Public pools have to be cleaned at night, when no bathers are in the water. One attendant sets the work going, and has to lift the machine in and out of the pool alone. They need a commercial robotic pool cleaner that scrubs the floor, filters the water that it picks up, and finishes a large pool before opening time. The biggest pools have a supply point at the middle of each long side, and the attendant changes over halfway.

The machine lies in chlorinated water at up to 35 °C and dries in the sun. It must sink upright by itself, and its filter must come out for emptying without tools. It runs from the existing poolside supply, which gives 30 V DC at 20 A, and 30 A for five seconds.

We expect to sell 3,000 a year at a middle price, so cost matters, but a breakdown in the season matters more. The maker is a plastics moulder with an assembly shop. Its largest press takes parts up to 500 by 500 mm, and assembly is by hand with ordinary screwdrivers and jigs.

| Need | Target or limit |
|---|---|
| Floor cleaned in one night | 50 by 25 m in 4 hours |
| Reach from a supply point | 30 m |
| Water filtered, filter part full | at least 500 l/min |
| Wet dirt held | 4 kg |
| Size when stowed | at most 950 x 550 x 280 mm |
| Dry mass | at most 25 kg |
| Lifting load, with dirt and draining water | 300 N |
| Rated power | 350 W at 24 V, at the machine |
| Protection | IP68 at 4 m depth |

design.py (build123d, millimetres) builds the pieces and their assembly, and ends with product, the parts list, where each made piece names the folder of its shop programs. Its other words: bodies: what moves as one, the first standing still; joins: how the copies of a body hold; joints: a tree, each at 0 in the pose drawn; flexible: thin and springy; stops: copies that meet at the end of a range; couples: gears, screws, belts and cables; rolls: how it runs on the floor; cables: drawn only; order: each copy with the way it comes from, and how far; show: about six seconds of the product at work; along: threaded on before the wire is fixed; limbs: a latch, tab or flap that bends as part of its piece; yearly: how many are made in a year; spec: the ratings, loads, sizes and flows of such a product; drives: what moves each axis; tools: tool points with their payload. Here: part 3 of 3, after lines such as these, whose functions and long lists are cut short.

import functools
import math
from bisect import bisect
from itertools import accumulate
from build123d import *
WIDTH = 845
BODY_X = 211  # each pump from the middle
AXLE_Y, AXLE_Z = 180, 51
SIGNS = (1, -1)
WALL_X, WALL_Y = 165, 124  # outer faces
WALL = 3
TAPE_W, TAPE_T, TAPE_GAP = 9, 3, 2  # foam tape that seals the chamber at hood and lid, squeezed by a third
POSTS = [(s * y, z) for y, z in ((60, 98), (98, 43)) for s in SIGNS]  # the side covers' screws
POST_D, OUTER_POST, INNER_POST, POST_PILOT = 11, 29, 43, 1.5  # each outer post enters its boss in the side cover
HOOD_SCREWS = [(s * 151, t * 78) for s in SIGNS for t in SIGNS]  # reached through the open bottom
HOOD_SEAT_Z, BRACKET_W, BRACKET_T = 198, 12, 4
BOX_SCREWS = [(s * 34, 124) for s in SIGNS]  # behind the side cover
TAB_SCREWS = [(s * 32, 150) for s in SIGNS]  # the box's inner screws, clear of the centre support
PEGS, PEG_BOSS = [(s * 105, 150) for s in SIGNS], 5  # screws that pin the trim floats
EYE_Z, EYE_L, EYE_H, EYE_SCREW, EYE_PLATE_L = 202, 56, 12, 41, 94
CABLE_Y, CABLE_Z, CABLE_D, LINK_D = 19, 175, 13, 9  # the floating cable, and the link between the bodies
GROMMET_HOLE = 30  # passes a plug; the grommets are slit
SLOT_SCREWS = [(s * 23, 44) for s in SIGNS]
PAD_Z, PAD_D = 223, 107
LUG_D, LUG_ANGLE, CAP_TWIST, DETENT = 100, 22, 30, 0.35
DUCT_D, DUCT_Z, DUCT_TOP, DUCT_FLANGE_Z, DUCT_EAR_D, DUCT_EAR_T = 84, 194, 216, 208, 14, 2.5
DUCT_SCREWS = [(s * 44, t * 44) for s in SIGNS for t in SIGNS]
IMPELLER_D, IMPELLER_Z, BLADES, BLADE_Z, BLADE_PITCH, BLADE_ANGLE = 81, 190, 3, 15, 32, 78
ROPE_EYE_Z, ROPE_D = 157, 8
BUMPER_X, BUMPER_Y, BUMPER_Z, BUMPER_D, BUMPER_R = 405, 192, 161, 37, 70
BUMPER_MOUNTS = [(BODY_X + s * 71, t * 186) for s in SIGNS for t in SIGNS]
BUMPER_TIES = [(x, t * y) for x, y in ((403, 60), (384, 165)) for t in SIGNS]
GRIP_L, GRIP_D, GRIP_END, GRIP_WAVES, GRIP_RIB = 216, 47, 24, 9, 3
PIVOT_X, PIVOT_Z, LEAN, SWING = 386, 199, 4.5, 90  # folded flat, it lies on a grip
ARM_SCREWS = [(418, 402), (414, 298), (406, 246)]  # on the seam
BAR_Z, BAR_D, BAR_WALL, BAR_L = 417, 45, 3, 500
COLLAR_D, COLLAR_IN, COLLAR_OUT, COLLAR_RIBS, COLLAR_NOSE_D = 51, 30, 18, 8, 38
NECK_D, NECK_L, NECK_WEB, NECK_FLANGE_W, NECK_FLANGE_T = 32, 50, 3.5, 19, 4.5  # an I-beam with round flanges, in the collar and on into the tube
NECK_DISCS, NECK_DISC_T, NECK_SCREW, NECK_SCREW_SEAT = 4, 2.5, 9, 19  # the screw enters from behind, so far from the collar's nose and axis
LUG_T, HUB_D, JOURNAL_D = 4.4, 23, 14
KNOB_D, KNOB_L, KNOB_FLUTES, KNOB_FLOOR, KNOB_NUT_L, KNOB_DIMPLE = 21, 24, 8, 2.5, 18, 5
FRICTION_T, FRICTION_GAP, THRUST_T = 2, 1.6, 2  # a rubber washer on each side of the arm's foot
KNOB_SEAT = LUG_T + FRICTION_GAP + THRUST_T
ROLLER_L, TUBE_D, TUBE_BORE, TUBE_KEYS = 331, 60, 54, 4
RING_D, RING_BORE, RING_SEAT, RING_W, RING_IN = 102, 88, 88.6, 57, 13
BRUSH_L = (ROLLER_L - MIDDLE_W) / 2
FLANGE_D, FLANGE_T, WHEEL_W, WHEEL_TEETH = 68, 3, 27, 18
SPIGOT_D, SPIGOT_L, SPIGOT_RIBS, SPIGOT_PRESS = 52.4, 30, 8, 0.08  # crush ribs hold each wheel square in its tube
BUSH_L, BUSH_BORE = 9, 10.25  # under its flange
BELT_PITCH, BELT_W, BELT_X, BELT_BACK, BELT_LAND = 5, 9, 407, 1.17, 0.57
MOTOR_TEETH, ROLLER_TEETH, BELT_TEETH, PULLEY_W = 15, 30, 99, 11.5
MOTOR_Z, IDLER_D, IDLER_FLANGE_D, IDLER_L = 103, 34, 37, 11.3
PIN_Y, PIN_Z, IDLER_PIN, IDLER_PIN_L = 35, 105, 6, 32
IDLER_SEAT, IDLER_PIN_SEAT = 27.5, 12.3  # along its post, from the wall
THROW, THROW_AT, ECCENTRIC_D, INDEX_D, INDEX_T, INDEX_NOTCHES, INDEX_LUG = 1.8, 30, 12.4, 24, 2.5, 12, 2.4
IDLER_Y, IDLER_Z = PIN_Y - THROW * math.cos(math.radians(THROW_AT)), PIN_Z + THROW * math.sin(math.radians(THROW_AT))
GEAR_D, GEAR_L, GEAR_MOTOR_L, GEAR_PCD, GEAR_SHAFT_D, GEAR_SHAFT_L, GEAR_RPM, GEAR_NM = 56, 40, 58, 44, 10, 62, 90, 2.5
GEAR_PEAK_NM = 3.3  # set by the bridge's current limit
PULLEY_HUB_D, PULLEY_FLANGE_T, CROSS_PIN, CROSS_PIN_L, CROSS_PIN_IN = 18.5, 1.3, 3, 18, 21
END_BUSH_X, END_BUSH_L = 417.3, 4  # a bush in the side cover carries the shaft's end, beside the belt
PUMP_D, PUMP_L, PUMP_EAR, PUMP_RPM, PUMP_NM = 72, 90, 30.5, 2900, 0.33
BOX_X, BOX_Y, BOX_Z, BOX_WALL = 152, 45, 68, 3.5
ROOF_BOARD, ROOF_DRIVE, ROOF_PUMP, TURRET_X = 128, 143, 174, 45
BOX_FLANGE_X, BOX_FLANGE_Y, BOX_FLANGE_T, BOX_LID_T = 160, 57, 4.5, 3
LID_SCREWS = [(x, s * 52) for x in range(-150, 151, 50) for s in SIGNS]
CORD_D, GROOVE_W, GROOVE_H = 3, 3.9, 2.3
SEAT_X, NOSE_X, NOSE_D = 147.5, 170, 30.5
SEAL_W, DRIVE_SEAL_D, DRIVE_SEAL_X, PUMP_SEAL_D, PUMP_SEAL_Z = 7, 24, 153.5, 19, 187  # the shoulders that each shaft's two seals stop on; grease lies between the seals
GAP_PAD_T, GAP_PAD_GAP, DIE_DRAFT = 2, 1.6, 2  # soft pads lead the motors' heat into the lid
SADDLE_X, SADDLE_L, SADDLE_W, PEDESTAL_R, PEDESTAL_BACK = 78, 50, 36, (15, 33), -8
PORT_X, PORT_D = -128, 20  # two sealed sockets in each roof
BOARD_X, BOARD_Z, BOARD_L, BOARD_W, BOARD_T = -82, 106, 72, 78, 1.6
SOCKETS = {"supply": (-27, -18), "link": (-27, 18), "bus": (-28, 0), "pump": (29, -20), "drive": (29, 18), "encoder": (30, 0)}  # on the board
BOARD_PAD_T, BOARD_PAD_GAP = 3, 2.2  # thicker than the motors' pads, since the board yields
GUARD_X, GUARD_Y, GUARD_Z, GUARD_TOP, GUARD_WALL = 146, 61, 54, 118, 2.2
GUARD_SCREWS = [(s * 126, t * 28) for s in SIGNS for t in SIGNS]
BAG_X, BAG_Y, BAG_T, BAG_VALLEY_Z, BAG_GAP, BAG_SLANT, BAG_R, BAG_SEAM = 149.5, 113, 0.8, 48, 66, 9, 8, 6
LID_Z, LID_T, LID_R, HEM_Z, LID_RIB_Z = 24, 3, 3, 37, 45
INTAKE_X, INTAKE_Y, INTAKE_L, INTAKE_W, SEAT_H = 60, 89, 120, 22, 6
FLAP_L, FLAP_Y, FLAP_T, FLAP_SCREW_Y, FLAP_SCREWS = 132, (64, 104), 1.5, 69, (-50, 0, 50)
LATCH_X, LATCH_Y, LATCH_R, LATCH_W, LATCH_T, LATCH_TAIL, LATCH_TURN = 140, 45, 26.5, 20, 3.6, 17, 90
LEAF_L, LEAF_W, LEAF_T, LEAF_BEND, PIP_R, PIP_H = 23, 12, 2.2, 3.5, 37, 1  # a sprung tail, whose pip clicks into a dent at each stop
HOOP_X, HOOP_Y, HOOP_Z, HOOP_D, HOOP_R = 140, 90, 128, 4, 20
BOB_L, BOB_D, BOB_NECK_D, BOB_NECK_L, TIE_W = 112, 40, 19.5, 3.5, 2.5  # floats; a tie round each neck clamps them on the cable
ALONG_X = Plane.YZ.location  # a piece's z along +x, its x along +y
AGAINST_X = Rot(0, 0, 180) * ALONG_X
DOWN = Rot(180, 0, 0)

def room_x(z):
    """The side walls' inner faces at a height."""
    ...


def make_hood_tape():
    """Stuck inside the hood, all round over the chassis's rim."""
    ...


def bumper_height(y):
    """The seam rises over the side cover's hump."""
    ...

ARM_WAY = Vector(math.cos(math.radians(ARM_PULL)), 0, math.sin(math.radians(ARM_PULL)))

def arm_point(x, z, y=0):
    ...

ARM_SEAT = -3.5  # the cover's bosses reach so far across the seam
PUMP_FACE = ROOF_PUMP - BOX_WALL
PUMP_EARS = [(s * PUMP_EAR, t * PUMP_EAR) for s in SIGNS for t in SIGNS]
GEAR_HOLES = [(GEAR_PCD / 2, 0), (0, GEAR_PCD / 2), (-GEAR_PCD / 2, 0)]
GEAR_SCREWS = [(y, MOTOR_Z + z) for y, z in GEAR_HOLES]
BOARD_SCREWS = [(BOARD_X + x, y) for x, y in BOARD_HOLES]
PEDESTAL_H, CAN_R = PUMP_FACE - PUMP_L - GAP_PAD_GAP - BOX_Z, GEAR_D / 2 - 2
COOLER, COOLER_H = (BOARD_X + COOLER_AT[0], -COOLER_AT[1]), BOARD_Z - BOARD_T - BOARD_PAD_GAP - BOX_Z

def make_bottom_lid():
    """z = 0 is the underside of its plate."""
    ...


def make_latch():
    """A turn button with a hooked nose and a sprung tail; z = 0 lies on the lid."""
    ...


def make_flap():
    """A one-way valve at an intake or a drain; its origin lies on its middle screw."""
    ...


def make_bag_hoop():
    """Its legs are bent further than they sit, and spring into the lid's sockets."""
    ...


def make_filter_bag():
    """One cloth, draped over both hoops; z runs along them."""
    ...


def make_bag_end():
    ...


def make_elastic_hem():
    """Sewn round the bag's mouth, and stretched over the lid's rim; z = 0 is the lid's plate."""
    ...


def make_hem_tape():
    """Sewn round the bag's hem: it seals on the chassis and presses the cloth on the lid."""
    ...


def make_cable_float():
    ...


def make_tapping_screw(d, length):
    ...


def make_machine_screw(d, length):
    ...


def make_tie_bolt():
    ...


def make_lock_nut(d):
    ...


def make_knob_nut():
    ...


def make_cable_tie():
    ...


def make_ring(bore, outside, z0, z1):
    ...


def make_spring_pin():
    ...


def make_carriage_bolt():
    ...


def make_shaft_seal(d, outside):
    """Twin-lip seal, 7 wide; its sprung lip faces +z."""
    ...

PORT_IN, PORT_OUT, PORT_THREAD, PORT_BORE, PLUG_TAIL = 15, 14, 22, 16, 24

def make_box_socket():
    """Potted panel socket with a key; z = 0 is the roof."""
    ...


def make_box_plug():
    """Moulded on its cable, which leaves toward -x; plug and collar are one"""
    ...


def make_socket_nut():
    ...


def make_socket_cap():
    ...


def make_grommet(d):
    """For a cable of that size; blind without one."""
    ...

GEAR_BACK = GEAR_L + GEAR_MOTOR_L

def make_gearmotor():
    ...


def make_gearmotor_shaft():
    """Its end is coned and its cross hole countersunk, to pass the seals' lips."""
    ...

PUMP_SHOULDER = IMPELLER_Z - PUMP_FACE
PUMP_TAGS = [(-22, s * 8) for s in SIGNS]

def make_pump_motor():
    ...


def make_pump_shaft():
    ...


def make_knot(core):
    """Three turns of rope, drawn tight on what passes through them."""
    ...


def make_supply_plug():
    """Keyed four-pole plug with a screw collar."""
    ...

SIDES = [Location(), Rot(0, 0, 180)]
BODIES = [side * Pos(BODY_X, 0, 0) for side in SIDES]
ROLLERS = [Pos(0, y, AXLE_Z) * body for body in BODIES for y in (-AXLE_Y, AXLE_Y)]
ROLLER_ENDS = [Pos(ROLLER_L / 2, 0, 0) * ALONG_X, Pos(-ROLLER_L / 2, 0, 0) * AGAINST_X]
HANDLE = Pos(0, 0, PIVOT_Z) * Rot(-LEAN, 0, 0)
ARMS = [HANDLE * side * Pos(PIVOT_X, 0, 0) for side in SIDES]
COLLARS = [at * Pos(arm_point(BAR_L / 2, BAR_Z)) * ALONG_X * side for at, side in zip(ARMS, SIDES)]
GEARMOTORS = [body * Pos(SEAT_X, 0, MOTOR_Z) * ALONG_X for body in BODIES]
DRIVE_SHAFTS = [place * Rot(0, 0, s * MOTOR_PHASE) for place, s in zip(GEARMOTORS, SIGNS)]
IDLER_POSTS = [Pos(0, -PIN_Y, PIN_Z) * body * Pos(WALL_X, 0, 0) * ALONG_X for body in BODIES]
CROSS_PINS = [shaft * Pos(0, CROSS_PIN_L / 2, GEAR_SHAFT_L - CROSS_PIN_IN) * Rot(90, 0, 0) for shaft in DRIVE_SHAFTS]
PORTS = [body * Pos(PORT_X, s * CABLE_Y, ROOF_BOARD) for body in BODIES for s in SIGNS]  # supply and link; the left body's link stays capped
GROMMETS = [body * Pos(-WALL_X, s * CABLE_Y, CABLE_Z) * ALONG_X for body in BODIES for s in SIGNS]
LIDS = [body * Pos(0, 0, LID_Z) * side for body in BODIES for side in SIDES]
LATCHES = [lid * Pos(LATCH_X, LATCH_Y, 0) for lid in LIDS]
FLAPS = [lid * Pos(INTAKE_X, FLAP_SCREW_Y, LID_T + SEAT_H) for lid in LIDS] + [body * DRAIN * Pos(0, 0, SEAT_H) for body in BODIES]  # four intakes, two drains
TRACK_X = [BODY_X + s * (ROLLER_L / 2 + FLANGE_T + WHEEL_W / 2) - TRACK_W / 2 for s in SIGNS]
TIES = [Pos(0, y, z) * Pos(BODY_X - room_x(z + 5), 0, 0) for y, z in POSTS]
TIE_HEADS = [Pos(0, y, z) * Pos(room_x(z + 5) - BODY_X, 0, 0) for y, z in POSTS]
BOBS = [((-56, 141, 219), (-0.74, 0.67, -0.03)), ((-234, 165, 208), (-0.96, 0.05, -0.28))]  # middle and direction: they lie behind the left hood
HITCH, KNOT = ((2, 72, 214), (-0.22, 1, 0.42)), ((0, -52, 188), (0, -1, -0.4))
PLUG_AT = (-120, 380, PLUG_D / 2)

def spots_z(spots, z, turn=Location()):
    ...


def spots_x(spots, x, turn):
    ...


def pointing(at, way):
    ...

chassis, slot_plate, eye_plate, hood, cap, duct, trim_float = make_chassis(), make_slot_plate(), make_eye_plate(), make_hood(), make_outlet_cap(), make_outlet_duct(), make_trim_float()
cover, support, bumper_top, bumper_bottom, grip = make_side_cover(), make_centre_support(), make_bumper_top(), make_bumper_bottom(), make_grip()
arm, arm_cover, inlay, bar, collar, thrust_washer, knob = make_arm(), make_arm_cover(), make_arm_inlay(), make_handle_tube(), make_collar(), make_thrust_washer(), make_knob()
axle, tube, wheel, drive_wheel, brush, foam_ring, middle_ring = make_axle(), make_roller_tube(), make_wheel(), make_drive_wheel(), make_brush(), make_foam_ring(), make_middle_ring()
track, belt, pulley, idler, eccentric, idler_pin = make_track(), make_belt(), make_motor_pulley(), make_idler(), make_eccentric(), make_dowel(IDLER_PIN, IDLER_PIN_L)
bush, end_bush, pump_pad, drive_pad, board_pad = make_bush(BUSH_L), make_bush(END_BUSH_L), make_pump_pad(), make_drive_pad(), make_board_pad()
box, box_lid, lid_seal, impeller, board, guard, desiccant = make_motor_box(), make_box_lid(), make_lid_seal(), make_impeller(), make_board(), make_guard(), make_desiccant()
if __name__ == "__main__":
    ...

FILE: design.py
    gearmotor, gear_shaft, pump, pump_shaft = make_gearmotor(), make_gearmotor_shaft(), make_pump_motor(), make_pump_shaft()
    drive_seal, pump_seal = make_shaft_seal(GEAR_SHAFT_D, DRIVE_SEAL_D), make_shaft_seal(8, PUMP_SEAL_D)
    port, port_nut, port_ring, box_plug = make_box_socket(), make_socket_nut(), make_ring(PORT_D + 0.2, 25, 0, 1.15), make_box_plug()

    bottom_lid, latch, flap, hoop, bob = make_bottom_lid(), make_latch(), make_flap(), make_bag_hoop(), make_cable_float()
    bag, bag_end, hem = make_filter_bag(), make_bag_end(), make_elastic_hem()
    small, medium, long, large, peg_screw = (make_tapping_screw(*size) for size in ((2.9, 9.5), (3.5, 13), (3.5, 38), (4.2, 13), (4.2, 32)))
    large_long = make_tapping_screw(4.2, 16)
    m3x10, m4x14, m5x16 = (make_machine_screw(*size) for size in ((3, 10), (4, 14), (5, 16)))
    m4_nut, m5_nut, m5_washer, latch_washer, bonded_seal = make_lock_nut(4), make_lock_nut(5), make_ring(5.3, 10, 0, 1), make_ring(4.3, 9, 0, 1.5), make_ring(4.9, 10, -0.1, 1.1)
    tie_bolt, pivot_bolt, knob_nut, friction, grommet = make_tie_bolt(), make_carriage_bolt(), make_knob_nut(), make_ring(JOURNAL_D + 1, HUB_D - 1, -FRICTION_T / 2, FRICTION_T / 2), make_grommet(LINK_D)
    hood_tape, hem_tape, cable_tie, cross_pin = make_hood_tape(), make_hem_tape(), make_cable_tie(), make_spring_pin()
    assembly = Compound(children=[
        *[body * chassis for body in BODIES],  # Chassis
        *[body * Pos(WALL_X, 0, 0) * ALONG_X * slot_plate for body in BODIES],  # Slot plate
        *[body * at * medium for body in BODIES for at in spots_x(SLOT_SCREWS, room_x(SLOT_SCREWS[0][1] + 3), AGAINST_X)],  # Slot screw
        *[body * Pos(-room_x(EYE_Z + 8), 0, EYE_Z) * AGAINST_X * eye_plate for body in BODIES],  # Eye plate
        *[body * Pos(-WALL_X, s * EYE_SCREW, EYE_Z) * AGAINST_X * medium for body in BODIES for s in SIGNS],  # Eye screw
        GROMMETS[0] * make_grommet(CABLE_D),  # Cable grommet-1
        *[at * grommet for at in GROMMETS[1:3]],  # Grommet
        GROMMETS[3] * make_grommet(0),  # Blind grommet-1
        *[body * side * Pos(0, *PEGS[0]) * ALONG_X * trim_float for body in BODIES for side in SIDES],  # Trim float
        *[body * side * at * peg_screw for body in BODIES for side in SIDES for at in spots_x(PEGS, WALL_X + PEG_BOSS, ALONG_X)],  # Float screw
        *[body * hood for body in BODIES],  # Hood
        *[body * hood_tape for body in BODIES],  # Hood tape
        *[body * at * large_long for body in BODIES for at in spots_z(HOOD_SCREWS, HOOD_SEAT_Z - BRACKET_T, DOWN)],  # Hood screw
        *[body * Pos(0, 0, PAD_Z) * cap for body in BODIES],  # Outlet cap
        *[body * Pos(0, 0, DUCT_FLANGE_Z) * duct for body in BODIES],  # Outlet duct
        *[body * at * medium for body in BODIES for at in spots_z(DUCT_SCREWS, DUCT_FLANGE_Z, DOWN)],  # Duct screw
        *[side * Pos(0, 0, AXLE_Z) * AGAINST_X * support for side in SIDES],  # Centre support
        *[at * AGAINST_X * Pos(0, 0, 1) * tie_bolt for at in TIE_HEADS],  # Tie bolt
        *[at * m5_washer for at in [head * AGAINST_X for head in TIE_HEADS] + [tie * ALONG_X for tie in TIES]],  # Tie washer
        *[at * ALONG_X * Pos(0, 0, 1) * m5_nut for at in TIES],  # Tie nut
        *[side * Pos(WIDTH / 2, 0, AXLE_Z) * ALONG_X * cover for side in SIDES],  # Side cover
        *[body * at * large_long for body in BODIES for at in spots_x(POSTS, WALL_X + OUTER_POST + WALL, ALONG_X)],  # Cover screw
        *[side * Pos(0, 0, BUMPER_Z) * bumper_top for side in SIDES],  # Bumper top
        *[side * Pos(0, 0, BUMPER_Z) * bumper_bottom for side in SIDES],  # Bumper bottom
        *[side * at * long for side in SIDES for at in spots_z(BUMPER_MOUNTS, BUMPER_Z + WALL)],  # Bumper screw
        *[side * Pos(x, y, BUMPER_Z + bumper_height(y) + WALL) * medium for side in SIDES for x, y in BUMPER_TIES],  # Shell screw
        *[side * Pos(0, -BUMPER_Y, BUMPER_Z) * ALONG_X * grip for side in SIDES],  # Grip
        *[at * arm for at in ARMS],  # Arm
        *[at * arm_cover for at in ARMS],  # Arm cover
        *[at * inlay for at in ARMS],  # Arm inlay
        *[at * pointing(arm_point(*spot) + ARM_WAY * (ARM_SEAT - 2), -ARM_WAY) * small for at in ARMS for spot in ARM_SCREWS],  # Arm screw
        HANDLE * Pos(0, 0, BAR_Z - PIVOT_Z) * ALONG_X * bar,  # Handle tube-1
        *[at * collar for at in COLLARS],  # Collar
        *[at * pointing((NECK_SCREW_SEAT, 0, COLLAR_OUT - NECK_SCREW), (1, 0, 0)) * medium for at in COLLARS],  # Collar screw
        *[body * Pos(room_x(PIVOT_Z + 8), 0, PIVOT_Z) * AGAINST_X * pivot_bolt for body in BODIES],  # Pivot bolt
        *[at * Pos(x, 0, 0) * ALONG_X * friction for at in ARMS for x in (-FRICTION_GAP / 2, LUG_T + FRICTION_GAP / 2)],  # Friction washer
        *[side * Pos(PIVOT_X + KNOB_SEAT - THRUST_T, 0, PIVOT_Z) * ALONG_X * thrust_washer for side in SIDES],  # Thrust washer
        *[at * Pos(KNOB_SEAT, 0, 0) * ALONG_X * knob for at in ARMS],  # Knob
        *[at * Pos(KNOB_SEAT + KNOB_FLOOR, 0, 0) * ALONG_X * knob_nut for at in ARMS],  # Knob nut
        *[Pos(0, y, AXLE_Z) * ALONG_X * axle for y in (-AXLE_Y, AXLE_Y)],  # Axle
        *[roller * ALONG_X * tube for roller in ROLLERS],  # Roller tube
        *[roller * ROLLER_ENDS[1] * wheel for roller in ROLLERS],  # Wheel
        *[roller * ROLLER_ENDS[0] * wheel for roller in ROLLERS[1::2]],  # Wheel
        *[roller * ROLLER_ENDS[0] * drive_wheel for roller in ROLLERS[::2]],  # Drive wheel
        *[roller * end * Pos(0, 0, FLANGE_T + WHEEL_W) * bush for roller in ROLLERS for end in ROLLER_ENDS],  # Bush
        *[roller * end * DOWN * brush for roller in ROLLERS for end in ROLLER_ENDS],  # Brush
        *[roller * end * Pos(0, 0, -RING_IN - RING_W / 2) * foam_ring for roller in ROLLERS for end in ROLLER_ENDS],  # Foam ring
        *[roller * ALONG_X * middle_ring for roller in ROLLERS],  # Middle ring
        *[side * Pos(x, 0, AXLE_Z) * ALONG_X * track for side in SIDES for x in TRACK_X],  # Track
        *[Pos(x, 0, 0) * ALONG_X * belt for x in (BELT_X, -BELT_X - BELT_W)],  # Drive belt
        *[Pos(0, -IDLER_Y, IDLER_Z) * body * Pos(WALL_X + IDLER_SEAT + INDEX_T + IDLER_L + 0.2, 0, 0) * AGAINST_X * idler for body in BODIES],  # Idler
        *[at * Pos(0, 0, IDLER_SEAT) * Rot(0, 0, turn) * eccentric for at, turn in zip(IDLER_POSTS, (THROW_AT, 180 - THROW_AT))],  # Eccentric
        *[at * Pos(0, 0, IDLER_PIN_SEAT) * idler_pin for at in IDLER_POSTS],  # Idler pin
        *[at * cross_pin for at in CROSS_PINS],  # Cross pin
        *[at * Pos(0, 0, GEAR_SHAFT_L - CROSS_PIN_IN) * pulley for at in DRIVE_SHAFTS],  # Motor pulley
        *[side * Pos(END_BUSH_X, 0, MOTOR_Z) * AGAINST_X * end_bush for side in SIDES],  # End bush
        *[body * box for body in BODIES],  # Motor box
        *[body * at * large for body in BODIES for at in spots_x(BOX_SCREWS, WALL_X, ALONG_X) + spots_x(TAB_SCREWS, -WALL_X, AGAINST_X)],  # Box screw
        *[body * Pos(0, 0, BOX_Z) * box_lid for body in BODIES],  # Box lid
        *[body * Pos(0, 0, BOX_Z + GROOVE_H / 2) * lid_seal for body in BODIES],  # Lid seal
        *[body * at * medium for body in BODIES for at in spots_z(LID_SCREWS, BOX_Z - BOX_LID_T, DOWN)],  # Lid screw
        *[body * Pos(-118, 0, BOX_Z) * desiccant for body in BODIES],  # Desiccant
        *[body * Pos(0, 0, BOX_Z + PEDESTAL_H) * pump_pad for body in BODIES],  # Pump pad
        *[body * Pos(SADDLE_X, 0, MOTOR_Z) * ALONG_X * drive_pad for body in BODIES],  # Drive pad
        *[body * Pos(*COOLER, BOX_Z + COOLER_H) * board_pad for body in BODIES],  # Board pad
        *[at * gearmotor for at in GEARMOTORS],  # Gearmotor
        *[at * gear_shaft for at in DRIVE_SHAFTS],  # Gearmotor shaft
        *[at * Pos(0, 0, DRIVE_SEAL_X - SEAT_X + k * SEAL_W) * drive_seal for at in GEARMOTORS for k in (0, 1)],  # Drive seal
        *[body * at * bonded_seal for body in BODIES for at in spots_x(GEAR_SCREWS, BOX_X + 0.3, ALONG_X)],  # Sealing washer
        *[body * at * m5x16 for body in BODIES for at in spots_x(GEAR_SCREWS, BOX_X + 1.3, ALONG_X)],  # Gearmotor screw
        *[body * Pos(0, 0, PUMP_FACE) * pump for body in BODIES],  # Pump motor
        *[body * Pos(0, 0, PUMP_FACE) * pump_shaft for body in BODIES],  # Pump shaft
        *[body * Pos(0, 0, PUMP_SEAL_Z - k * SEAL_W) * pump_seal for body in BODIES for k in (1, 2)],  # Pump seal
        *[body * at * medium for body in BODIES for at in spots_z(PUMP_EARS, PUMP_FACE - 4, DOWN)],  # Pump screw
        *[body * Pos(0, 0, IMPELLER_Z) * impeller for body in BODIES],  # Impeller
        *[body * Pos(0, 0, IMPELLER_Z + 25) * m3x10 for body in BODIES],  # Impeller screw
        *[body * Pos(BOARD_X, 0, BOARD_Z) * DOWN * board for body in BODIES],  # Board
        *[body * at * small for body in BODIES for at in spots_z(BOARD_SCREWS, BOARD_Z - BOARD_T, DOWN)],  # Board screw
        *[at * port for at in PORTS],  # Box socket
        *[at * port_ring for at in PORTS],  # Socket ring
        *[at * Pos(0, 0, -BOX_WALL) * port_nut for at in PORTS],  # Socket nut
        *[at * box_plug for at in PORTS[:3]],  # Box plug
        PORTS[3] * make_socket_cap(),  # Socket cap-1
        *[body * Pos(0, 0, GUARD_Z) * guard for body in BODIES],  # Guard
        *[body * at * small for body in BODIES for at in spots_z(GUARD_SCREWS, GUARD_Z, DOWN)],  # Guard screw
        *[at * bottom_lid for at in LIDS[::2]],  # Bottom lid
        *[at * latch for at in LATCHES],  # Latch
        *[at * Pos(0, 0, -LATCH_T - 1.35) * latch_washer for at in LATCHES],  # Latch washer
        *[at * Pos(0, 0, -LATCH_T - 1.2) * DOWN * m4x14 for at in LATCHES],  # Latch screw
        *[at * Pos(0, 0, LID_T) * m4_nut for at in LATCHES],  # Latch nut
        *[at * flap for at in FLAPS],  # Flap
        *[at * Pos(x, 0, FLAP_T) * small for at in FLAPS for x in FLAP_SCREWS],  # Flap screw
        *[at * Pos(0, HOOP_Y, LID_T) * hoop for at in LIDS],  # Bag hoop
        *[at * Pos(0, 0, LID_T) * ALONG_X * bag for at in LIDS[::2]],  # Filter bag
        *[at * Pos(BAG_X, 0, LID_T) * ALONG_X * bag_end for at in LIDS],  # Bag end
        *[at * Pos(0, 0, LID_T) * hem for at in LIDS[::2]],  # Elastic hem
        *[at * Pos(0, 0, LID_T) * hem_tape for at in LIDS[::2]],  # Hem tape
        *[pointing(*place) * bob for place in BOBS],  # Cable float
        *[pointing(*place) * Pos(0, 0, s * (BOB_L + BOB_NECK_L) / 2) * cable_tie for place in BOBS for s in SIGNS],  # Cable tie
        pointing(*HITCH) * make_knot(CABLE_D),  # Cable hitch-1
        pointing(*KNOT) * make_knot(ROPE_D),  # Rope knot-1
        pointing(PLUG_AT, (1, 0, 0)) * make_supply_plug(),  # Supply plug-1
    ])


# ======== The product
def made(name, material, finish, **words):
    return {name: {"folder": name.lower().replace(" ", "_"), "material": material, "finish": finish, **words}}


def stainless(bought, *names):
    return {name: {"bought": bought, "material": "stainless steel 316", "finish": "stainless steel"} for name in names}


def rubber(bought, grams, material="rubber NBR"):
    return {"bought": bought, "material": material, "finish": "black rubber", "grams": grams}


def thread(male, d, pitch, x, y, z0, z1):
    return {"male": male, "d": d, "pitch": pitch, "from": [x, y, z0], "to": [x, y, z1]}


def share(name, count, k):
    """The k-th set of count copies."""
    return [f"{name}-{k * count + i + 1}" for i in range(count)]


def put(copies, way=None, travel=30, **words):
    step = {"put": [copies] if isinstance(copies, str) else copies, **words}
    return {**step, "from": list(way), "travel": travel} if way else step


UP, BELOW = (0, 0, 1), (0, 0, -1)
NAMES = ("right", "left")
ROLLER_NAMES = [f"{side} {end} roller" for side in NAMES for end in ("front", "rear")]
OUTER_WHEELS = ["Drive wheel-1", "Wheel-5", "Drive wheel-2", "Wheel-6"]
BLACK, BLUE, WHITE = "#1b1d20 plastic", "#52aef8 plastic", "#f2f3f5 plastic"
GEARMOTOR = f"gear motor {GEAR_D} mm, 24 V, {GEAR_RPM} rpm, {GEAR_NM} N m, 1.8 A, with Hall encoder and a cross-drilled stainless shaft"
PUMP_MOTOR = f"DC pump motor {PUMP_D} mm, 24 V, {PUMP_RPM} rpm, {PUMP_NM} N m, 5.4 A, on two 608 bearings, stainless shaft"
SEAL = "twin-lip shaft seal {} x {} x 7, nbr, stainless spring, packed with silicone grease"
CONNECTOR = "4 poles, 30 V, 30 A, IP68"
BUSH = "flanged plain bush 10 x 12 x {}, flange 18, acetal"


def motor_unit_steps(k):
    n, out = k + 1, (SIGNS[k], 0, 0)
    return [put(f"Motor box-{n}"), *[put(seal, BELOW, 125) for seal in share("Pump seal", 2, k)],
            put(share("Socket ring", 2, k), UP), put(share("Box socket", 2, k), UP), put(share("Socket nut", 2, k), BELOW, 60),
            put([f"Gearmotor-{n}", f"Gearmotor shaft-{n}"], path=[[-out[0] * (GEAR_SHAFT_L + 2), 0, 0], [0, 0, -80]]),
            put(share("Sealing washer", 3, k), out), put(share("Gearmotor screw", 3, k), out),
            *[put(seal, out, GEAR_SHAFT_L) for seal in share("Drive seal", 2, k)], put(f"Cross pin-{n}", CROSS_PINS[k].z_axis.direction),
            put([f"Pump motor-{n}", f"Pump shaft-{n}"], BELOW, 150), put(share("Pump screw", 4, k), BELOW, 115),
            put(f"Board-{n}", BELOW, 45), put(share("Board screw", 4, k), BELOW, 50), put(f"Lid seal-{n}", BELOW),
            {"group": f"box lid {n}", "steps": [put(f"Box lid-{n}"), put([f"Desiccant-{n}", f"Pump pad-{n}", f"Drive pad-{n}", f"Board pad-{n}"], UP)]}, put(f"@box lid {n}", BELOW),
            put(share("Lid screw", len(LID_SCREWS), k), BELOW), put(f"Impeller-{n}", UP), put(f"Impeller screw-{n}", UP)]


def body_steps(k):
    n, out, back = k + 1, (SIGNS[k], 0, 0), (-SIGNS[k], 0, 0)
    return [put(f"Chassis-{n}"), put(f"Pivot bolt-{n}", back, 45), put(f"Eye plate-{n}", out), put(share("Eye screw", 2, k), back),
            put(f"Flap-{n + 4}", back), put(share("Flap screw", 3, k + 4), back),
            {"group": f"motor unit {n}", "steps": motor_unit_steps(k)}, put(f"@motor unit {n}", BELOW, 210),
            put(share("Box screw", 2, 2 * k), out), put(share("Box screw", 2, 2 * k + 1), back), put(f"Slot plate-{n}", out, 50), put(share("Slot screw", 2, k), back),
            put(share("Trim float", 2, k), UP, 85), put(share("Float screw", 2, 2 * k), out, 40), put(share("Float screw", 2, 2 * k + 1), back, 40)]


def cable_steps():
    """With the bodies joined and the hoods still off, the plugs are passed through the inner walls and screwed on."""
    return [put([*share("Box plug", 3, 0), "Socket cap-1"], UP, 90), put(["Cable grommet-1", "Grommet-1"], (-1, 0, 0), 15), put(["Grommet-2", "Blind grommet-1"], (1, 0, 0), 15)]


def hood_steps(k):
    n = k + 1
    return [{"group": f"hood {n}", "steps": [put(f"Hood-{n}"), put(f"Hood tape-{n}", BELOW, 90), put(f"Outlet duct-{n}", BELOW, 90), put(share("Duct screw", 4, k), BELOW, 90)]},
            put(f"@hood {n}", UP, 90), put(share("Hood screw", 4, k), BELOW, 200),
            put(f"Outlet cap-{n}", UP, 15, turn={"at": [SIGNS[k] * BODY_X, 0, PAD_Z], "axis": list(UP), "angle": CAP_TWIST})]


def roller_steps(r):
    s = SIGNS[r // 2]
    steps = [put(f"Roller tube-{r + 1}"), put(f"Middle ring-{r + 1}", (s, 0, 0), ROLLER_L / 2 + 10)]
    for end, wheel_copy in enumerate((OUTER_WHEELS[r], f"Wheel-{r + 1}")):
        n, way = 2 * r + end + 1, (s * SIGNS[end], 0, 0)
        steps += [put(f"Brush-{n}", way, BRUSH_L + 5), put(f"Foam ring-{n}", way, RING_W + RING_IN + 5), put(wheel_copy, way, SPIGOT_L + 5), put(f"Bush-{n}", way)]
    return steps


def running_gear_steps(k):
    n, out = k + 1, (SIGNS[k], 0, 0)
    rollers = [{"group": ROLLER_NAMES[r], "steps": roller_steps(r)} for r in (2 * k, 2 * k + 1)]
    return [*rollers, {"group": f"rollers {n}", "steps": [put(f"Track-{2 * n}"), *[put("@" + roller["group"], out, 40) for roller in rollers]]},
            put(f"@rollers {n}", out, WIDTH / 2), {"group": f"body {n}", "steps": body_steps(k)}, put(f"@body {n}", out, WIDTH / 2 + 10)]


def tie_steps(k):
    """The two bolts behind (0) or before (1) the motor boxes; they come up through the open bottoms."""
    parts = (("Tie washer", 0, -10), ("Tie bolt", 0, -115), ("Tie washer", 1, 15), ("Tie nut", 0, 15))
    return [put(share(name, 4, end)[k::2], path=[[x, 0, 0], [0, 10 * SIGNS[k], 0], [0, 0, -130]]) for name, end, x in parts]


def side_steps(k):
    n, out = k + 1, (SIGNS[k], 0, 0)
    shells = [put(f"Bumper bottom-{n}"), put(f"Bumper top-{n}", UP), put(share("Shell screw", 4, k), UP)]
    return [put(f"Guard-{n}", BELOW, 110), put(share("Guard screw", 4, k), BELOW, 50),
            put(f"Track-{2 * n - 1}", out, 45), *[put(f"{name}-{n}", out) for name in ("Motor pulley", "Drive belt", "Idler pin", "Eccentric", "Idler")],
            {"group": f"side cover {n}", "steps": [put(f"Side cover-{n}"), put(f"End bush-{n}", (-SIGNS[k], 0, 0), 50)]}, put(f"@side cover {n}", out, 50), put(share("Cover screw", 4, k), out, 35),
            {"group": f"bumper {n}", "steps": shells}, put(f"@bumper {n}", out, 540), put(share("Bumper screw", 4, k), UP, 60)]


def handle_steps(k):
    n, out = k + 1, (SIGNS[k], 0, 0)
    way = list((ARMS[k] * Pos(ARM_WAY)).position - ARMS[k].position)
    steps = [put(f"Arm-{n}"), put(f"Collar-{n}", (-SIGNS[k], 0, 0), NECK_L + 5), put(f"Collar screw-{n}", COLLARS[k].x_axis.direction),
             put(f"Arm cover-{n}", way, 40), put(f"Arm inlay-{n}", way), put(share("Arm screw", 3, k), [-v for v in way], 55)]
    return [put(f"Friction washer-{2 * n - 1}", out), {"group": f"arm {n}", "steps": steps}, put(f"@arm {n}", out, 45),
            put(f"Friction washer-{2 * n}", out), put(f"Thrust washer-{n}", out), {"group": f"knob {n}", "steps": [put(f"Knob nut-{n}"), put(f"Knob-{n}", out)]}, put(f"@knob {n}", out)]


def lid_steps(k):
    n = k + 1
    steps = [put(f"Bottom lid-{n}"), put(share("Flap", 2, k), UP), put(share("Flap screw", 6, k), UP), put(share("Bag hoop", 2, k), UP), put(share("Latch nut", 2, k), UP),
             {"group": f"bag {n}", "steps": [put(f"Filter bag-{n}"), put(share("Bag end", 2, k), UP, 115), put(f"Elastic hem-{n}", BELOW), put(f"Hem tape-{n}", UP, 115)]}, put(f"@bag {n}", UP, 115)]
    latches = [put(copy, BELOW, turn={"at": list(place.position), "axis": list(UP), "angle": LATCH_TURN}) for copy, place in zip(share("Latch", 2, k), LATCHES[2 * k:])]
    return [{"group": f"lid {n}", "steps": steps}, put(f"@lid {n}", BELOW, 125), *latches, put(share("Latch washer", 2, k), BELOW), put(share("Latch screw", 2, k), BELOW)]


def hinge(name, at, axis, **words):
    return {"name": name, "type": "hinge", "on": "frame", "moves": name, "at": list(at), "axis": list(axis), **words}


def cable(d, finish, *points):
    return {"d": d, "finish": finish, "through": [[*(body or ["frame"]), list(at), list(way)] for at, way, *body in points]}


def on_body(k, *points):
    """Points and directions given in a body's own frame."""
    s = SIGNS[k]
    return [((s * (BODY_X + x), s * y, z), (s * u, s * v, w)) for (x, y, z), (u, v, w) in points]


def through(place, length, *body):
    at, way = Vector(place[0]), Vector(place[1]).normalized()
    return [(at + way * s * length / 2, way, *body) for s in (-1, 1)]


def socket(name, offset):
    x, y = SOCKETS[name]
    return (BOARD_X + x, offset - y, BOARD_Z - BOARD_T), UP


def plug_run(k, y):
    return on_body(k, ((PORT_X - PLUG_TAIL, y, CABLE_Z), (-1, 0, 0)), ((-WALL_X - 2, y, CABLE_Z), (-1, 0, 0)))


def inside_leads(k):
    leads, start = [], ROOF_BOARD - PORT_IN
    for name, y in (("supply", CABLE_Y), ("link", -CABLE_Y)):
        for s, colour in zip(SIGNS, ("red", "black")):
            end = socket(name, s * (3.6 if y > 0 else 2.5))
            leads.append(cable(3.4, colour + " rubber", *on_body(k, ((PORT_X - 3, y + s * 3, start), BELOW), ((PORT_X - 3, y + s * 3, 92), BELOW), ((end[0][0], end[0][1], 92), UP), end)))
        end, near = socket("bus", math.copysign(2.5, y)), y - math.copysign(3, y)
        leads.append(cable(2, "white rubber", *on_body(k, ((PORT_X + 3, near, start), BELOW), ((PORT_X + 3, near * 0.7, 92), BELOW), ((end[0][0], end[0][1], 92), UP), end)))
    for (x, y), offset, colour in zip(PUMP_TAGS, (2.5, -2.5), ("red", "black")):
        end = socket("pump", offset)
        leads.append(cable(2.6, colour + " rubber", *on_body(k, ((x - 0.4, y, PUMP_FACE - PUMP_L - 5), (-1, 0, 0)), ((-40, y / 2 + 12, 75), (-1, 0.4, 0)), ((end[0][0], end[0][1], 90), UP), end)))
    plug, lane = SEAT_X - GEAR_BACK - 4, -PUMP_D / 2 - 2.6
    for name, offset, rise, d, colour in (("drive", -2, 6, 2, "black"), ("drive", 2, 2, 2, "red"), ("encoder", 0, -5, 2.6, "grey")):
        end = socket(name, offset)
        leads.append(cable(d, colour + " rubber", *on_body(k, ((plug, -23.5, MOTOR_Z + rise), (0, -1, 0)), ((plug - 15, lane, MOTOR_Z + rise - 3), (-1, 0, -0.3)), ((-10, lane, 85 + rise), (-1, 0, -0.3)),
                                                        ((-38, (lane + end[0][1]) / 2 - 3, 78 + rise / 2), (-1, 0.8, 0)), ((end[0][0], end[0][1], 93), UP), end)))
    return leads


def reverse(points):
    return [(at, [-v for v in way]) for at, way in points[::-1]]


product = {
    "name": "Twin-body commercial robotic pool cleaner",
    "yearly": 3000,
    "pieces": {  # foam is XPS of 35 kg/m3 in the trim floats, closed-cell PE in the cable's floats and open PVA in the rings; the bag's polyester felt is drawn without its seam allowances
        **made("Chassis", "ABS", BLACK), **made("Slot plate", "ABS", BLACK), **made("Eye plate", "ABS", WHITE),
        **made("Hood", "ASA", BLUE), **made("Outlet cap", "ASA", BLACK), **made("Outlet duct", "ABS", BLACK), **made("Trim float", "foam", "white foam"),
        **made("Side cover", "ASA", "#2c3034 plastic"), **made("Centre support", "ASA", BLACK),
        **made("Bumper top", "PP", "#33373b plastic"), **made("Bumper bottom", "PP", "#33373b plastic"), **made("Grip", "rubber EPDM", "#e4ecef rubber"),
        **made("Arm", "PP-GF30", BLACK), **made("Arm cover", "ASA", BLUE), **made("Arm inlay", "ASA", "#4a4640 plastic"),
        **made("Handle tube", "PVC", WHITE), **made("Collar", "PVC", WHITE), **made("Thrust washer", "acetal (POM)", BLACK), **made("Knob", "ASA", BLUE),
        **made("Axle", "stainless steel 316", "stainless steel"), **made("Roller tube", "ABS", BLACK),
        **made("Wheel", "acetal (POM)", WHITE), **made("Drive wheel", "acetal (POM)", WHITE), **made("Middle ring", "acetal (POM)", WHITE),
        **made("Brush", "rubber EPDM", "#17181c rubber"), **made("Foam ring", "foam", "#6c6e72 foam"), **made("Track", "TPU", "#a9adb0 rubber"),
        **made("Motor pulley", "acetal (POM)", WHITE), **made("Idler", "acetal (POM)", WHITE), **made("Eccentric", "HDPE", BLACK),
        **made("Motor box", "PBT-GF30", BLACK), **made("Box lid", "aluminium A380", "black paint"), **made("Impeller", "PBT-GF30", "#e8dcb5 plastic"),
        **made("Board", "FR4", "green"), **made("Guard", "PP", "grey plastic"),
        **made("Bottom lid", "ABS", "#d9dbdd plastic"), **made("Latch", "acetal (POM)", BLUE), **made("Flap", "rubber EPDM", "black rubber"),
        **made("Bag hoop", "stainless steel 316", "stainless steel"), **made("Filter bag", "fabric", "white fabric"), **made("Bag end", "fabric", "white fabric"), **made("Cable float", "foam", "#bfe6f2 plastic"),
        **stainless("TAPPING 2.9x9.5", "Arm screw", "Board screw", "Guard screw", "Flap screw"),
        **stainless("TAPPING 3.5x13", "Slot screw", "Eye screw", "Duct screw", "Shell screw", "Lid screw", "Pump screw", "Collar screw"),
        **stainless("TAPPING 3.5x38", "Bumper screw"), **stainless("TAPPING 4.2x13", "Box screw"), **stainless("TAPPING 4.2x32", "Float screw"),
        **stainless("TAPPING 4.2x16", "Hood screw", "Cover screw"),
        **stainless("ISO7045 M3x10 with locking patch", "Impeller screw"),
        **stainless("ISO7045 M5x16 with locking patch", "Gearmotor screw"), **stainless("ISO7045 M4x14", "Latch screw"),
        **stainless("ISO4762 M5x110", "Tie bolt"), **stainless("ISO7089 M5", "Tie washer"), **stainless("ISO7040 M5", "Tie nut"),
        **stainless("ISO10511 M4", "Latch nut"), **stainless(f"ISO2338 {IDLER_PIN}x{IDLER_PIN_L}", "Idler pin"),
        "Cross pin": {"bought": f"slotted spring pin ISO 8752 {CROSS_PIN} x {CROSS_PIN_L}, stainless, 4.4 kN", "material": "stainless spring steel 301", "finish": "stainless steel", "grams": 0.6, "flexible": True},
        "Latch washer": rubber("rubber washer 4.3 x 9 x 1.5, EPDM", 0.1, "rubber EPDM"),
        "Knob nut": {"bought": "coupling nut M6 x 18, DIN 6334, A4 stainless", "material": "stainless steel 316", "finish": "stainless steel", "grams": 8.5, "threads": [thread(False, 6, 1, 0, 0, 0, KNOB_NUT_L)]},
        "Hood tape": rubber(f"closed-cell EPDM foam tape {TAPE_W} x {TAPE_T}, self-adhesive", 5, "foam"), "Hem tape": rubber(f"closed-cell EPDM foam tape {TAPE_W} x {TAPE_T}", 4.5, "foam"),
        "Cable tie": {"bought": "cable tie 2.5 x 100, nylon, tail cut off", "material": "pa6", "finish": "white plastic", "grams": 0.1},
        "Pivot bolt": {"bought": "carriage bolt M6 x 35, DIN 603, A4 stainless", "material": "stainless steel 316", "finish": "stainless steel", "grams": 9.6, "threads": [thread(True, 6, 1, 0, 0, -35, -17)]},
        "Friction washer": rubber("rubber washer 15 x 22 x 2, EPDM", 0.5, "rubber EPDM"),
        "Cable grommet": rubber(f"slit rubber grommet for a {GROMMET_HOLE} mm hole and a {CABLE_D} mm cable, 4 mm panel", 3.6, "rubber EPDM"),
        "Grommet": rubber(f"slit rubber grommet for a {GROMMET_HOLE} mm hole and a {LINK_D} mm cable, 4 mm panel", 3.8, "rubber EPDM"),
        "Blind grommet": rubber(f"rubber grommet, blind, for a {GROMMET_HOLE} mm hole, 4 mm panel", 3.9, "rubber EPDM"),
        "Bush": {"bought": BUSH.format(BUSH_L + 1), "material": "acetal (POM)", "finish": "dark grey plastic", "grams": 0.7},
        "End bush": {"bought": BUSH.format(END_BUSH_L + 1), "material": "acetal (POM)", "finish": "dark grey plastic", "grams": 0.4},
        "Drive belt": {**rubber(f"timing belt round-tooth 5 mm, 9 wide, endless, {BELT_TEETH * BELT_PITCH} long, {BELT_TEETH} teeth", 15, "rubber CR"), "flexible": True},
        "Lid seal": rubber("O-ring 243 x 3, nitrile", 6.8), "Sealing washer": rubber("bonded seal M5, 5 x 10 x 1.2, nitrile on stainless", 0.4),
        "Drive seal": rubber(SEAL.format(GEAR_SHAFT_D, DRIVE_SEAL_D), 5), "Pump seal": rubber(SEAL.format(8, PUMP_SEAL_D), 3.4),
        **{name: {"bought": f"thermal gap pad {thick} mm, 3 W/mK, soft, self-adhesive, cut to size", "material": "silicone", "finish": "#9fb4c8 rubber", "grams": grams}
           for name, thick, grams in (("Pump pad", GAP_PAD_T, 10), ("Drive pad", GAP_PAD_T, 10), ("Board pad", BOARD_PAD_T, 2.4))},
        "Elastic hem": {"bought": "woven elastic 30 wide, chlorine-resistant, sewn into a ring a sixth short", "material": "fabric", "finish": "white fabric", "grams": 14},
        "Gearmotor": {"bought": GEARMOTOR, "material": "steel", "finish": "grey zinc steel", "grams": 1250, "threads": [thread(False, 5, 0.8, x, y, 0, -12) for x, y in GEAR_HOLES]},
        "Gearmotor shaft": {"bought": GEARMOTOR, "material": "stainless steel 316", "finish": "stainless steel", "grams": 50},
        "Pump motor": {"bought": PUMP_MOTOR, "material": "steel", "finish": "blackened steel", "grams": 1750},

        "Pump shaft": {"bought": PUMP_MOTOR, "material": "stainless steel 316", "finish": "stainless steel", "grams": 25, "threads": [thread(False, 3, 0.5, 0, 0, PUMP_SHOULDER + 22, PUMP_SHOULDER + 12)]},
        "Box socket": {"bought": f"keyed panel socket M20 x 1.5, {CONNECTOR}, potted", "material": "pa6", "finish": "black plastic", "grams": 14,
                       "threads": [thread(True, PORT_D, 1.5, 0, 0, 1, 4 - PORT_IN), thread(True, PORT_THREAD, 1.5, 0, 0, 3.5, PORT_OUT)]},
        "Socket ring": rubber("sealing ring 20 x 25 x 1.2, nitrile", 0.2),
        "Socket nut": {"bought": "locknut M20 x 1.5, nylon", "material": "pa6", "finish": "light grey", "grams": 1.3, "threads": [thread(False, PORT_D, 1.5, 0, 0, 0, -5)]},
        "Box plug": {"bought": f"keyed angle plug with screw collar and O-ring, {CONNECTOR}, moulded on its cable", "material": "pa6", "finish": "black plastic", "grams": 34, "threads": [thread(False, PORT_THREAD, 1.5, 0, 0, 5, PORT_OUT)]},
        "Socket cap": {"bought": "sealing cap M22 x 1.5 for a panel socket, IP68", "material": "pa6", "finish": "black plastic", "grams": 4, "threads": [thread(False, PORT_THREAD, 1.5, 0, 0, 5, PORT_OUT)]},
        "Desiccant": {"bought": "silica gel sachet 15 g, self-adhesive", "material": "card", "finish": "#c9a56f paint", "grams": 15},
        "Rope knot": {"bought": "polyester rope 8 mm, knotted", "material": "rope", "finish": "white fabric", "grams": 6},
        "Cable hitch": {"bought": "polyester rope 8 mm, hitched round the cable", "material": "rope", "finish": "white fabric", "grams": 8},
        "Supply plug": {"bought": f"keyed cable plug, {CONNECTOR}, with screw collar", "material": "pa6", "finish": "black plastic", "grams": 45},
    },
    "bodies": {
        "frame": ["Chassis-1"],
        **{name: [f"Roller tube-{r + 1}", f"Middle ring-{r + 1}", f"Wheel-{r + 1}", OUTER_WHEELS[r], *share("Bush", 2, r), *share("Brush", 2, r), *share("Foam ring", 2, r)] for r, name in enumerate(ROLLER_NAMES)},
        **{f"{side} drive": [f"Gearmotor shaft-{n}", f"Cross pin-{n}", f"Motor pulley-{n}"] for n, side in enumerate(NAMES, 1)},
        **{f"{side} idler": [f"Idler-{n}"] for n, side in enumerate(NAMES, 1)},
        **{f"{side} pump": [f"Pump shaft-{n}", f"Impeller-{n}", f"Impeller screw-{n}"] for n, side in enumerate(NAMES, 1)},
        **{f"latch {n}": [f"Latch-{n}"] for n in range(1, 5)},
        **{f"float {n}": [f"Cable float-{n}", *share("Cable tie", 2, n - 1)] for n in (1, 2)},
        "handle": ["Handle tube-1", *share("Arm screw", 6, 0), *[copy for name in ("Arm", "Arm cover", "Arm inlay", "Collar", "Collar screw") for copy in share(name, 2, 0)]],
    },
    "joins": [
        *[[f"{a}-{n}", f"{b}-{n}", how] for n in (1, 2) for a, b, how in (
            ("Desiccant", "Box lid", "glue"), ("Pump pad", "Box lid", "glue"), ("Drive pad", "Box lid", "glue"), ("Board pad", "Box lid", "glue"), ("Arm inlay", "Arm cover", "glue"), ("Knob", "Knob nut", "overmould"),
            ("Cross pin", "Gearmotor shaft", "press"), ("Motor pulley", "Gearmotor shaft", "press"), ("End bush", "Side cover", "press"), ("Hood tape", "Hood", "glue"),
            ("Hem tape", "Elastic hem", "sew"), ("Elastic hem", "Filter bag", "sew"),
            ("Elastic hem", "Bottom lid", "press"),  # stretched on
            ("Outlet cap", "Hood", "snap"))],  # a bayonet whose lugs click into dents
        *[[f"{a}-{n}", f"{b}-{(n + 1) // 2}", how] for n in range(1, 5) for a, b, how in (
            ("Drive seal", "Motor box", "press"), ("Pump seal", "Motor box", "press"), ("Latch nut", "Bottom lid", "press"), ("Bag end", "Filter bag", "sew"), ("Bag end", "Elastic hem", "sew"))],
        *[[f"Bag hoop-{n}", f"Bottom lid-{(n + 1) // 2}", "press"] for n in range(1, 5)],  # held in tapered sockets by its own spring
        *[[f"Collar-{n}", "Handle tube-1", "glue"] for n in (1, 2)],
        *[[f"Brush-{n}", f"Roller tube-{(n + 1) // 2}", "press"] for n in range(1, 9)],  # stretched on
        *[[f"Foam ring-{n}", f"Brush-{n}", "press"] for n in range(1, 9)],  # stretched on wet, between steps in the fins
        *[[copy, other, "press"] for r in range(4) for end, copy in enumerate((OUTER_WHEELS[r], f"Wheel-{r + 1}")) for other in (f"Bush-{2 * r + end + 1}", f"Roller tube-{r + 1}")],
        *[[f"Cable tie-{n}", f"Cable float-{(n + 1) // 2}", "tie"] for n in range(1, 5)],
    ],
    "joints": [
        *[hinge(name, place.position, (1, 0, 0)) for name, place in zip(ROLLER_NAMES, ROLLERS)],
        *[hinge(f"{side} drive", place.position, (1, 0, 0)) for side, place in zip(NAMES, GEARMOTORS)],
        *[hinge(f"{side} idler", (s * BELT_X, -IDLER_Y, IDLER_Z), (1, 0, 0)) for side, s in zip(NAMES, SIGNS)],
        *[hinge(f"{side} pump", (s * BODY_X, 0, IMPELLER_Z), UP) for side, s in zip(NAMES, SIGNS)],
        *[hinge(f"latch {n}", place.position, UP, range=[0, LATCH_TURN], after={f"tail {n}": LEAF_BEND}, holds_by=[f"Latch-{n}", f"Bottom lid-{(n + 1) // 2}"]) for n, place in enumerate(LATCHES, 1)],
        *[hinge(f"float {n}", at, Vector(way).normalized(), slack=True) for n, (at, way) in enumerate(BOBS, 1)],  # clamped on the cable, they twist with it
        hinge("handle", (0, 0, PIVOT_Z), (1, 0, 0), range=[LEAN - SWING, LEAN + SWING], holds_by=["Friction washer-2", "Arm-1"]),
    ],
    "stops": [*[{"joint": "handle", "at": LEAN + s * SWING, "between": ["Handle tube-1", f"Grip-{n}"]} for n, s in enumerate(SIGNS, 1)],
              *[{"joint": f"latch {n}", "at": at, "between": [f"Latch-{n}", f"Bottom lid-{(n + 1) // 2}"]} for n in range(1, 5) for at in (0, LATCH_TURN)]],
    "couples": [couple for k, side in enumerate(NAMES) for couple in (
        {"follows": f"{side} front roller", "drive": f"{side} drive", "between": [f"Drive wheel-{k + 1}", f"Motor pulley-{k + 1}"], "belt": f"Drive belt-{k + 1}"},
        {"follows": f"{side} idler", "drive": f"{side} drive", "between": [f"Idler-{k + 1}", f"Motor pulley-{k + 1}"], "belt": f"Drive belt-{k + 1}", "crossed": True},
        {"follows": f"{side} rear roller", "drive": f"{side} front roller", "between": [f"Wheel-{k + 5}", f"Drive wheel-{k + 1}"], "belt": f"Track-{2 * k + 1}"},
        {"follows": f"{side} rear roller", "drive": f"{side} front roller", "between": [f"Wheel-{2 * k + 2}", f"Wheel-{2 * k + 1}"], "belt": f"Track-{2 * k + 2}"})],
    "limbs": [*[{"name": f"flap {n}", "of": f"Flap-{n}", "box": [[-FLAP_L, 6, -1], [FLAP_L, FLAP_Y[1], FLAP_T + 1]], "at": list((place * Pos(0, 6, FLAP_T)).position), "axis": list(place.x_axis.direction), "range": [0, 60]}
                for n, place in enumerate(FLAPS, 1)],
              *[{"name": f"tail {n}", "of": f"Latch-{n}", "box": [[-LATCH_TAIL - LEAF_L - 1, -LEAF_W, -LATCH_T], [-LATCH_TAIL - 0.2, LEAF_W, PIP_H + 1]],
                 "at": list((place * Pos(-LATCH_TAIL, 0, -LEAF_T / 2)).position), "axis": list(-place.y_axis.direction), "range": [0, LEAF_BEND]} for n, place in enumerate(LATCHES, 1)]],
    "rolls": {"along": [0, -1, 0], "wheels": [[name, f"Foam ring-{2 * r + 1}"] for r, name in enumerate(ROLLER_NAMES)], "driven_by": "right front roller"},  # both sides drive, and steer by their difference
    "drives": [drive for n, side in enumerate(NAMES, 1) for drive in (
        {"joint": f"{side} drive", "by": [f"Gearmotor-{n}", f"Gearmotor shaft-{n}"], "rated": GEAR_NM, "peak": GEAR_PEAK_NM, "speed": GEAR_RPM * 6, "brake": False},
        {"joint": f"{side} pump", "by": [f"Pump motor-{n}", f"Pump shaft-{n}"], "rated": PUMP_NM, "peak": 2 * PUMP_NM, "speed": PUMP_RPM * 6, "brake": False})],
    "tools": [{"on": f"Bottom lid-{n}", "at": [s * BODY_X, 0, LID_Z], "payload_kg": 2} for n, s in enumerate(SIGNS, 1)],  # wet dirt in each bag
    # The floating cable (2 x 2.5 mm2 and a bus pair in foamed PE: 125 g/m, against 133 g/m of water) is 31 m long; only its first metre and its plugs are drawn
    # Rails: the poolside supply gives 30 V, 20 A, and 30 A for 5 s; at the rated 14.4 A the cable leaves 23.8 V at J1 (XT60) of the right board, whose J2 (XT30) feeds J1 of the left by the link cable.
    #   On each board, behind a 15 A fuse: 24 V, 7.2 A rated and 13.2 A peak for the two motors; 5 V for gate driver and encoder, and 3.3 V for the logic, 40 mA in all from linear regulators.
    # Pump motor, 5.4 A: low-side MOSFET, chopped by a comparator at 10.8 A; its shunt, read through an amplifier, also tells a jam, or running in air, and the pump stops. J4 (XT30) and a red and black pair.
    # Gearmotor, 1.8 A: H-bridge, limited to 2.4 A to spare belt and shaft in a jam; J5 and a red and black pair. Its Hall encoder: J6 and the grey four-core lead.
    # The motors' heat, 29 W and 20 W, passes through gap pads (0.33 and 0.28 K/W) into the wetted aluminium lid, and the board's through a third. The controller's own temperature sensor stops both at 70 C.
    # The two white cords are rope: they tie the cable to the centre support's eye and take its pull
    # Commands and stop: RS-485 from the supply box, J3 and the white pairs, with a TVS array at the socket. The supply's off button cuts the rail. An accelerometer on each board gives pitch and roll, and so tells floor, slope and wall.
    "cables": [
        cable(CABLE_D, "#2f8fe8 rubber", *plug_run(0, CABLE_Y), ((5.5, 45, 198), (-0.1, 0.75, 0.65)), *through(HITCH, 26), *through(BOBS[0], BOB_L + 2 * BOB_NECK_L, "float 1"), *through(BOBS[1], BOB_L + 2 * BOB_NECK_L, "float 2"),
              ((-330, 208, 178), (0.05, 1, -0.15)), ((-282, 295, 95), (0.5, 0.6, -1)), ((-195, 374, 17), (1, 0.2, -0.1)), (PLUG_AT, (1, 0, 0))),
        cable(LINK_D, "#2f8fe8 rubber", *plug_run(0, -CABLE_Y), ((0, -CABLE_Y - 7, CABLE_Z - 6), (-1, 0, 0)), *reverse(plug_run(1, CABLE_Y))),
        cable(ROPE_D, "white fabric", ((-10, 64, 221), (-0.1, -1, -0.15)), ((-8, 20, 209), (0.05, -1, -0.25)), *through(KNOT, 28), ((0, -82, 158), (0, -0.4, -1))),
        cable(ROPE_D, "white fabric", ((-8, 70, 204), (-0.7, -1, -0.7)), ((-30, 24, 160), (0, -1, -0.3)), ((-5, 0, ROPE_EYE_Z), (1, 0, 0)), ((8, 0, ROPE_EYE_Z), (1, 0, 0)), ((30, 30, 156), (0, 1, 0.2)), ((13, 74, 205), (-0.4, 0.5, 1))),
        *inside_leads(0), *inside_leads(1),
    ],
    "order": [
        put("Centre support-1"), put("Centre support-2", (-1, 0, 0)), put(["Axle-1", "Axle-2"], (1, 0, 0), WIDTH / 2 + 30),
        *running_gear_steps(0), *running_gear_steps(1),
        *tie_steps(0), *tie_steps(1), *cable_steps(), *hood_steps(0), *side_steps(0),
        put(["Grip-1", "Grip-2"], (-1, 0, 0), GRIP_L),  # wetted with soapy water and pushed on the right half's ends while the left hood is still off
        *hood_steps(1), *side_steps(1),
        *handle_steps(0), put("Handle tube-1", (-1, 0, 0), 45), *handle_steps(1), *lid_steps(0), *lid_steps(1),
        put(["Cable float-1", "Cable float-2"], in_place="threaded"), put(["Cable hitch-1", "Rope knot-1", *share("Cable tie", 4, 0)], in_place="tied"), put("Supply plug-1", (1, 0, 0)),
    ],
    "show": [
        {"move": {"right pump": 720, "left pump": 720, "handle": -45, **{f"flap {n}": 45 for n in range(1, 5)}}, "seconds": 1},
        {"move": {"right drive": 900, "left drive": 900, "right pump": 3600, "left pump": 3600}, "seconds": 2, "steady": True},
        {"move": {"handle": 50, "right pump": 4680, "left pump": 4680}, "seconds": 0.8, "steady": True},
        {"move": {"right drive": 0, "left drive": 0, "right pump": 7560, "left pump": 7560}, "seconds": 2, "steady": True},
        {"move": {"handle": 0, **{f"flap {n}": 0 for n in range(1, 5)}, "flap 5": 40, "flap 6": 40}, "seconds": 0.6},
        {"move": {"flap 5": 0, "flap 6": 0}, "seconds": 0.3},
    ],
    "spec": {
        "size": [WIDTH, None, None], "grams": 20000, "volts": 24, "watts": 350, "ip": 68,
        "loads": [{"on": "Handle tube-1", "newtons": 300, "way": list(UP)}],  # lifted out of the pool, with wet dirt and the water that is still draining
        "flows": [{"of": "water", "bar": 0.05, "in": [BODY_X + INTAKE_X, INTAKE_Y, LID_Z - 8], "out": [BODY_X + 25, 0, PAD_Z], "open": {"flap 1": 45, "flap 2": 45}, "bore": 8}],
    },
}
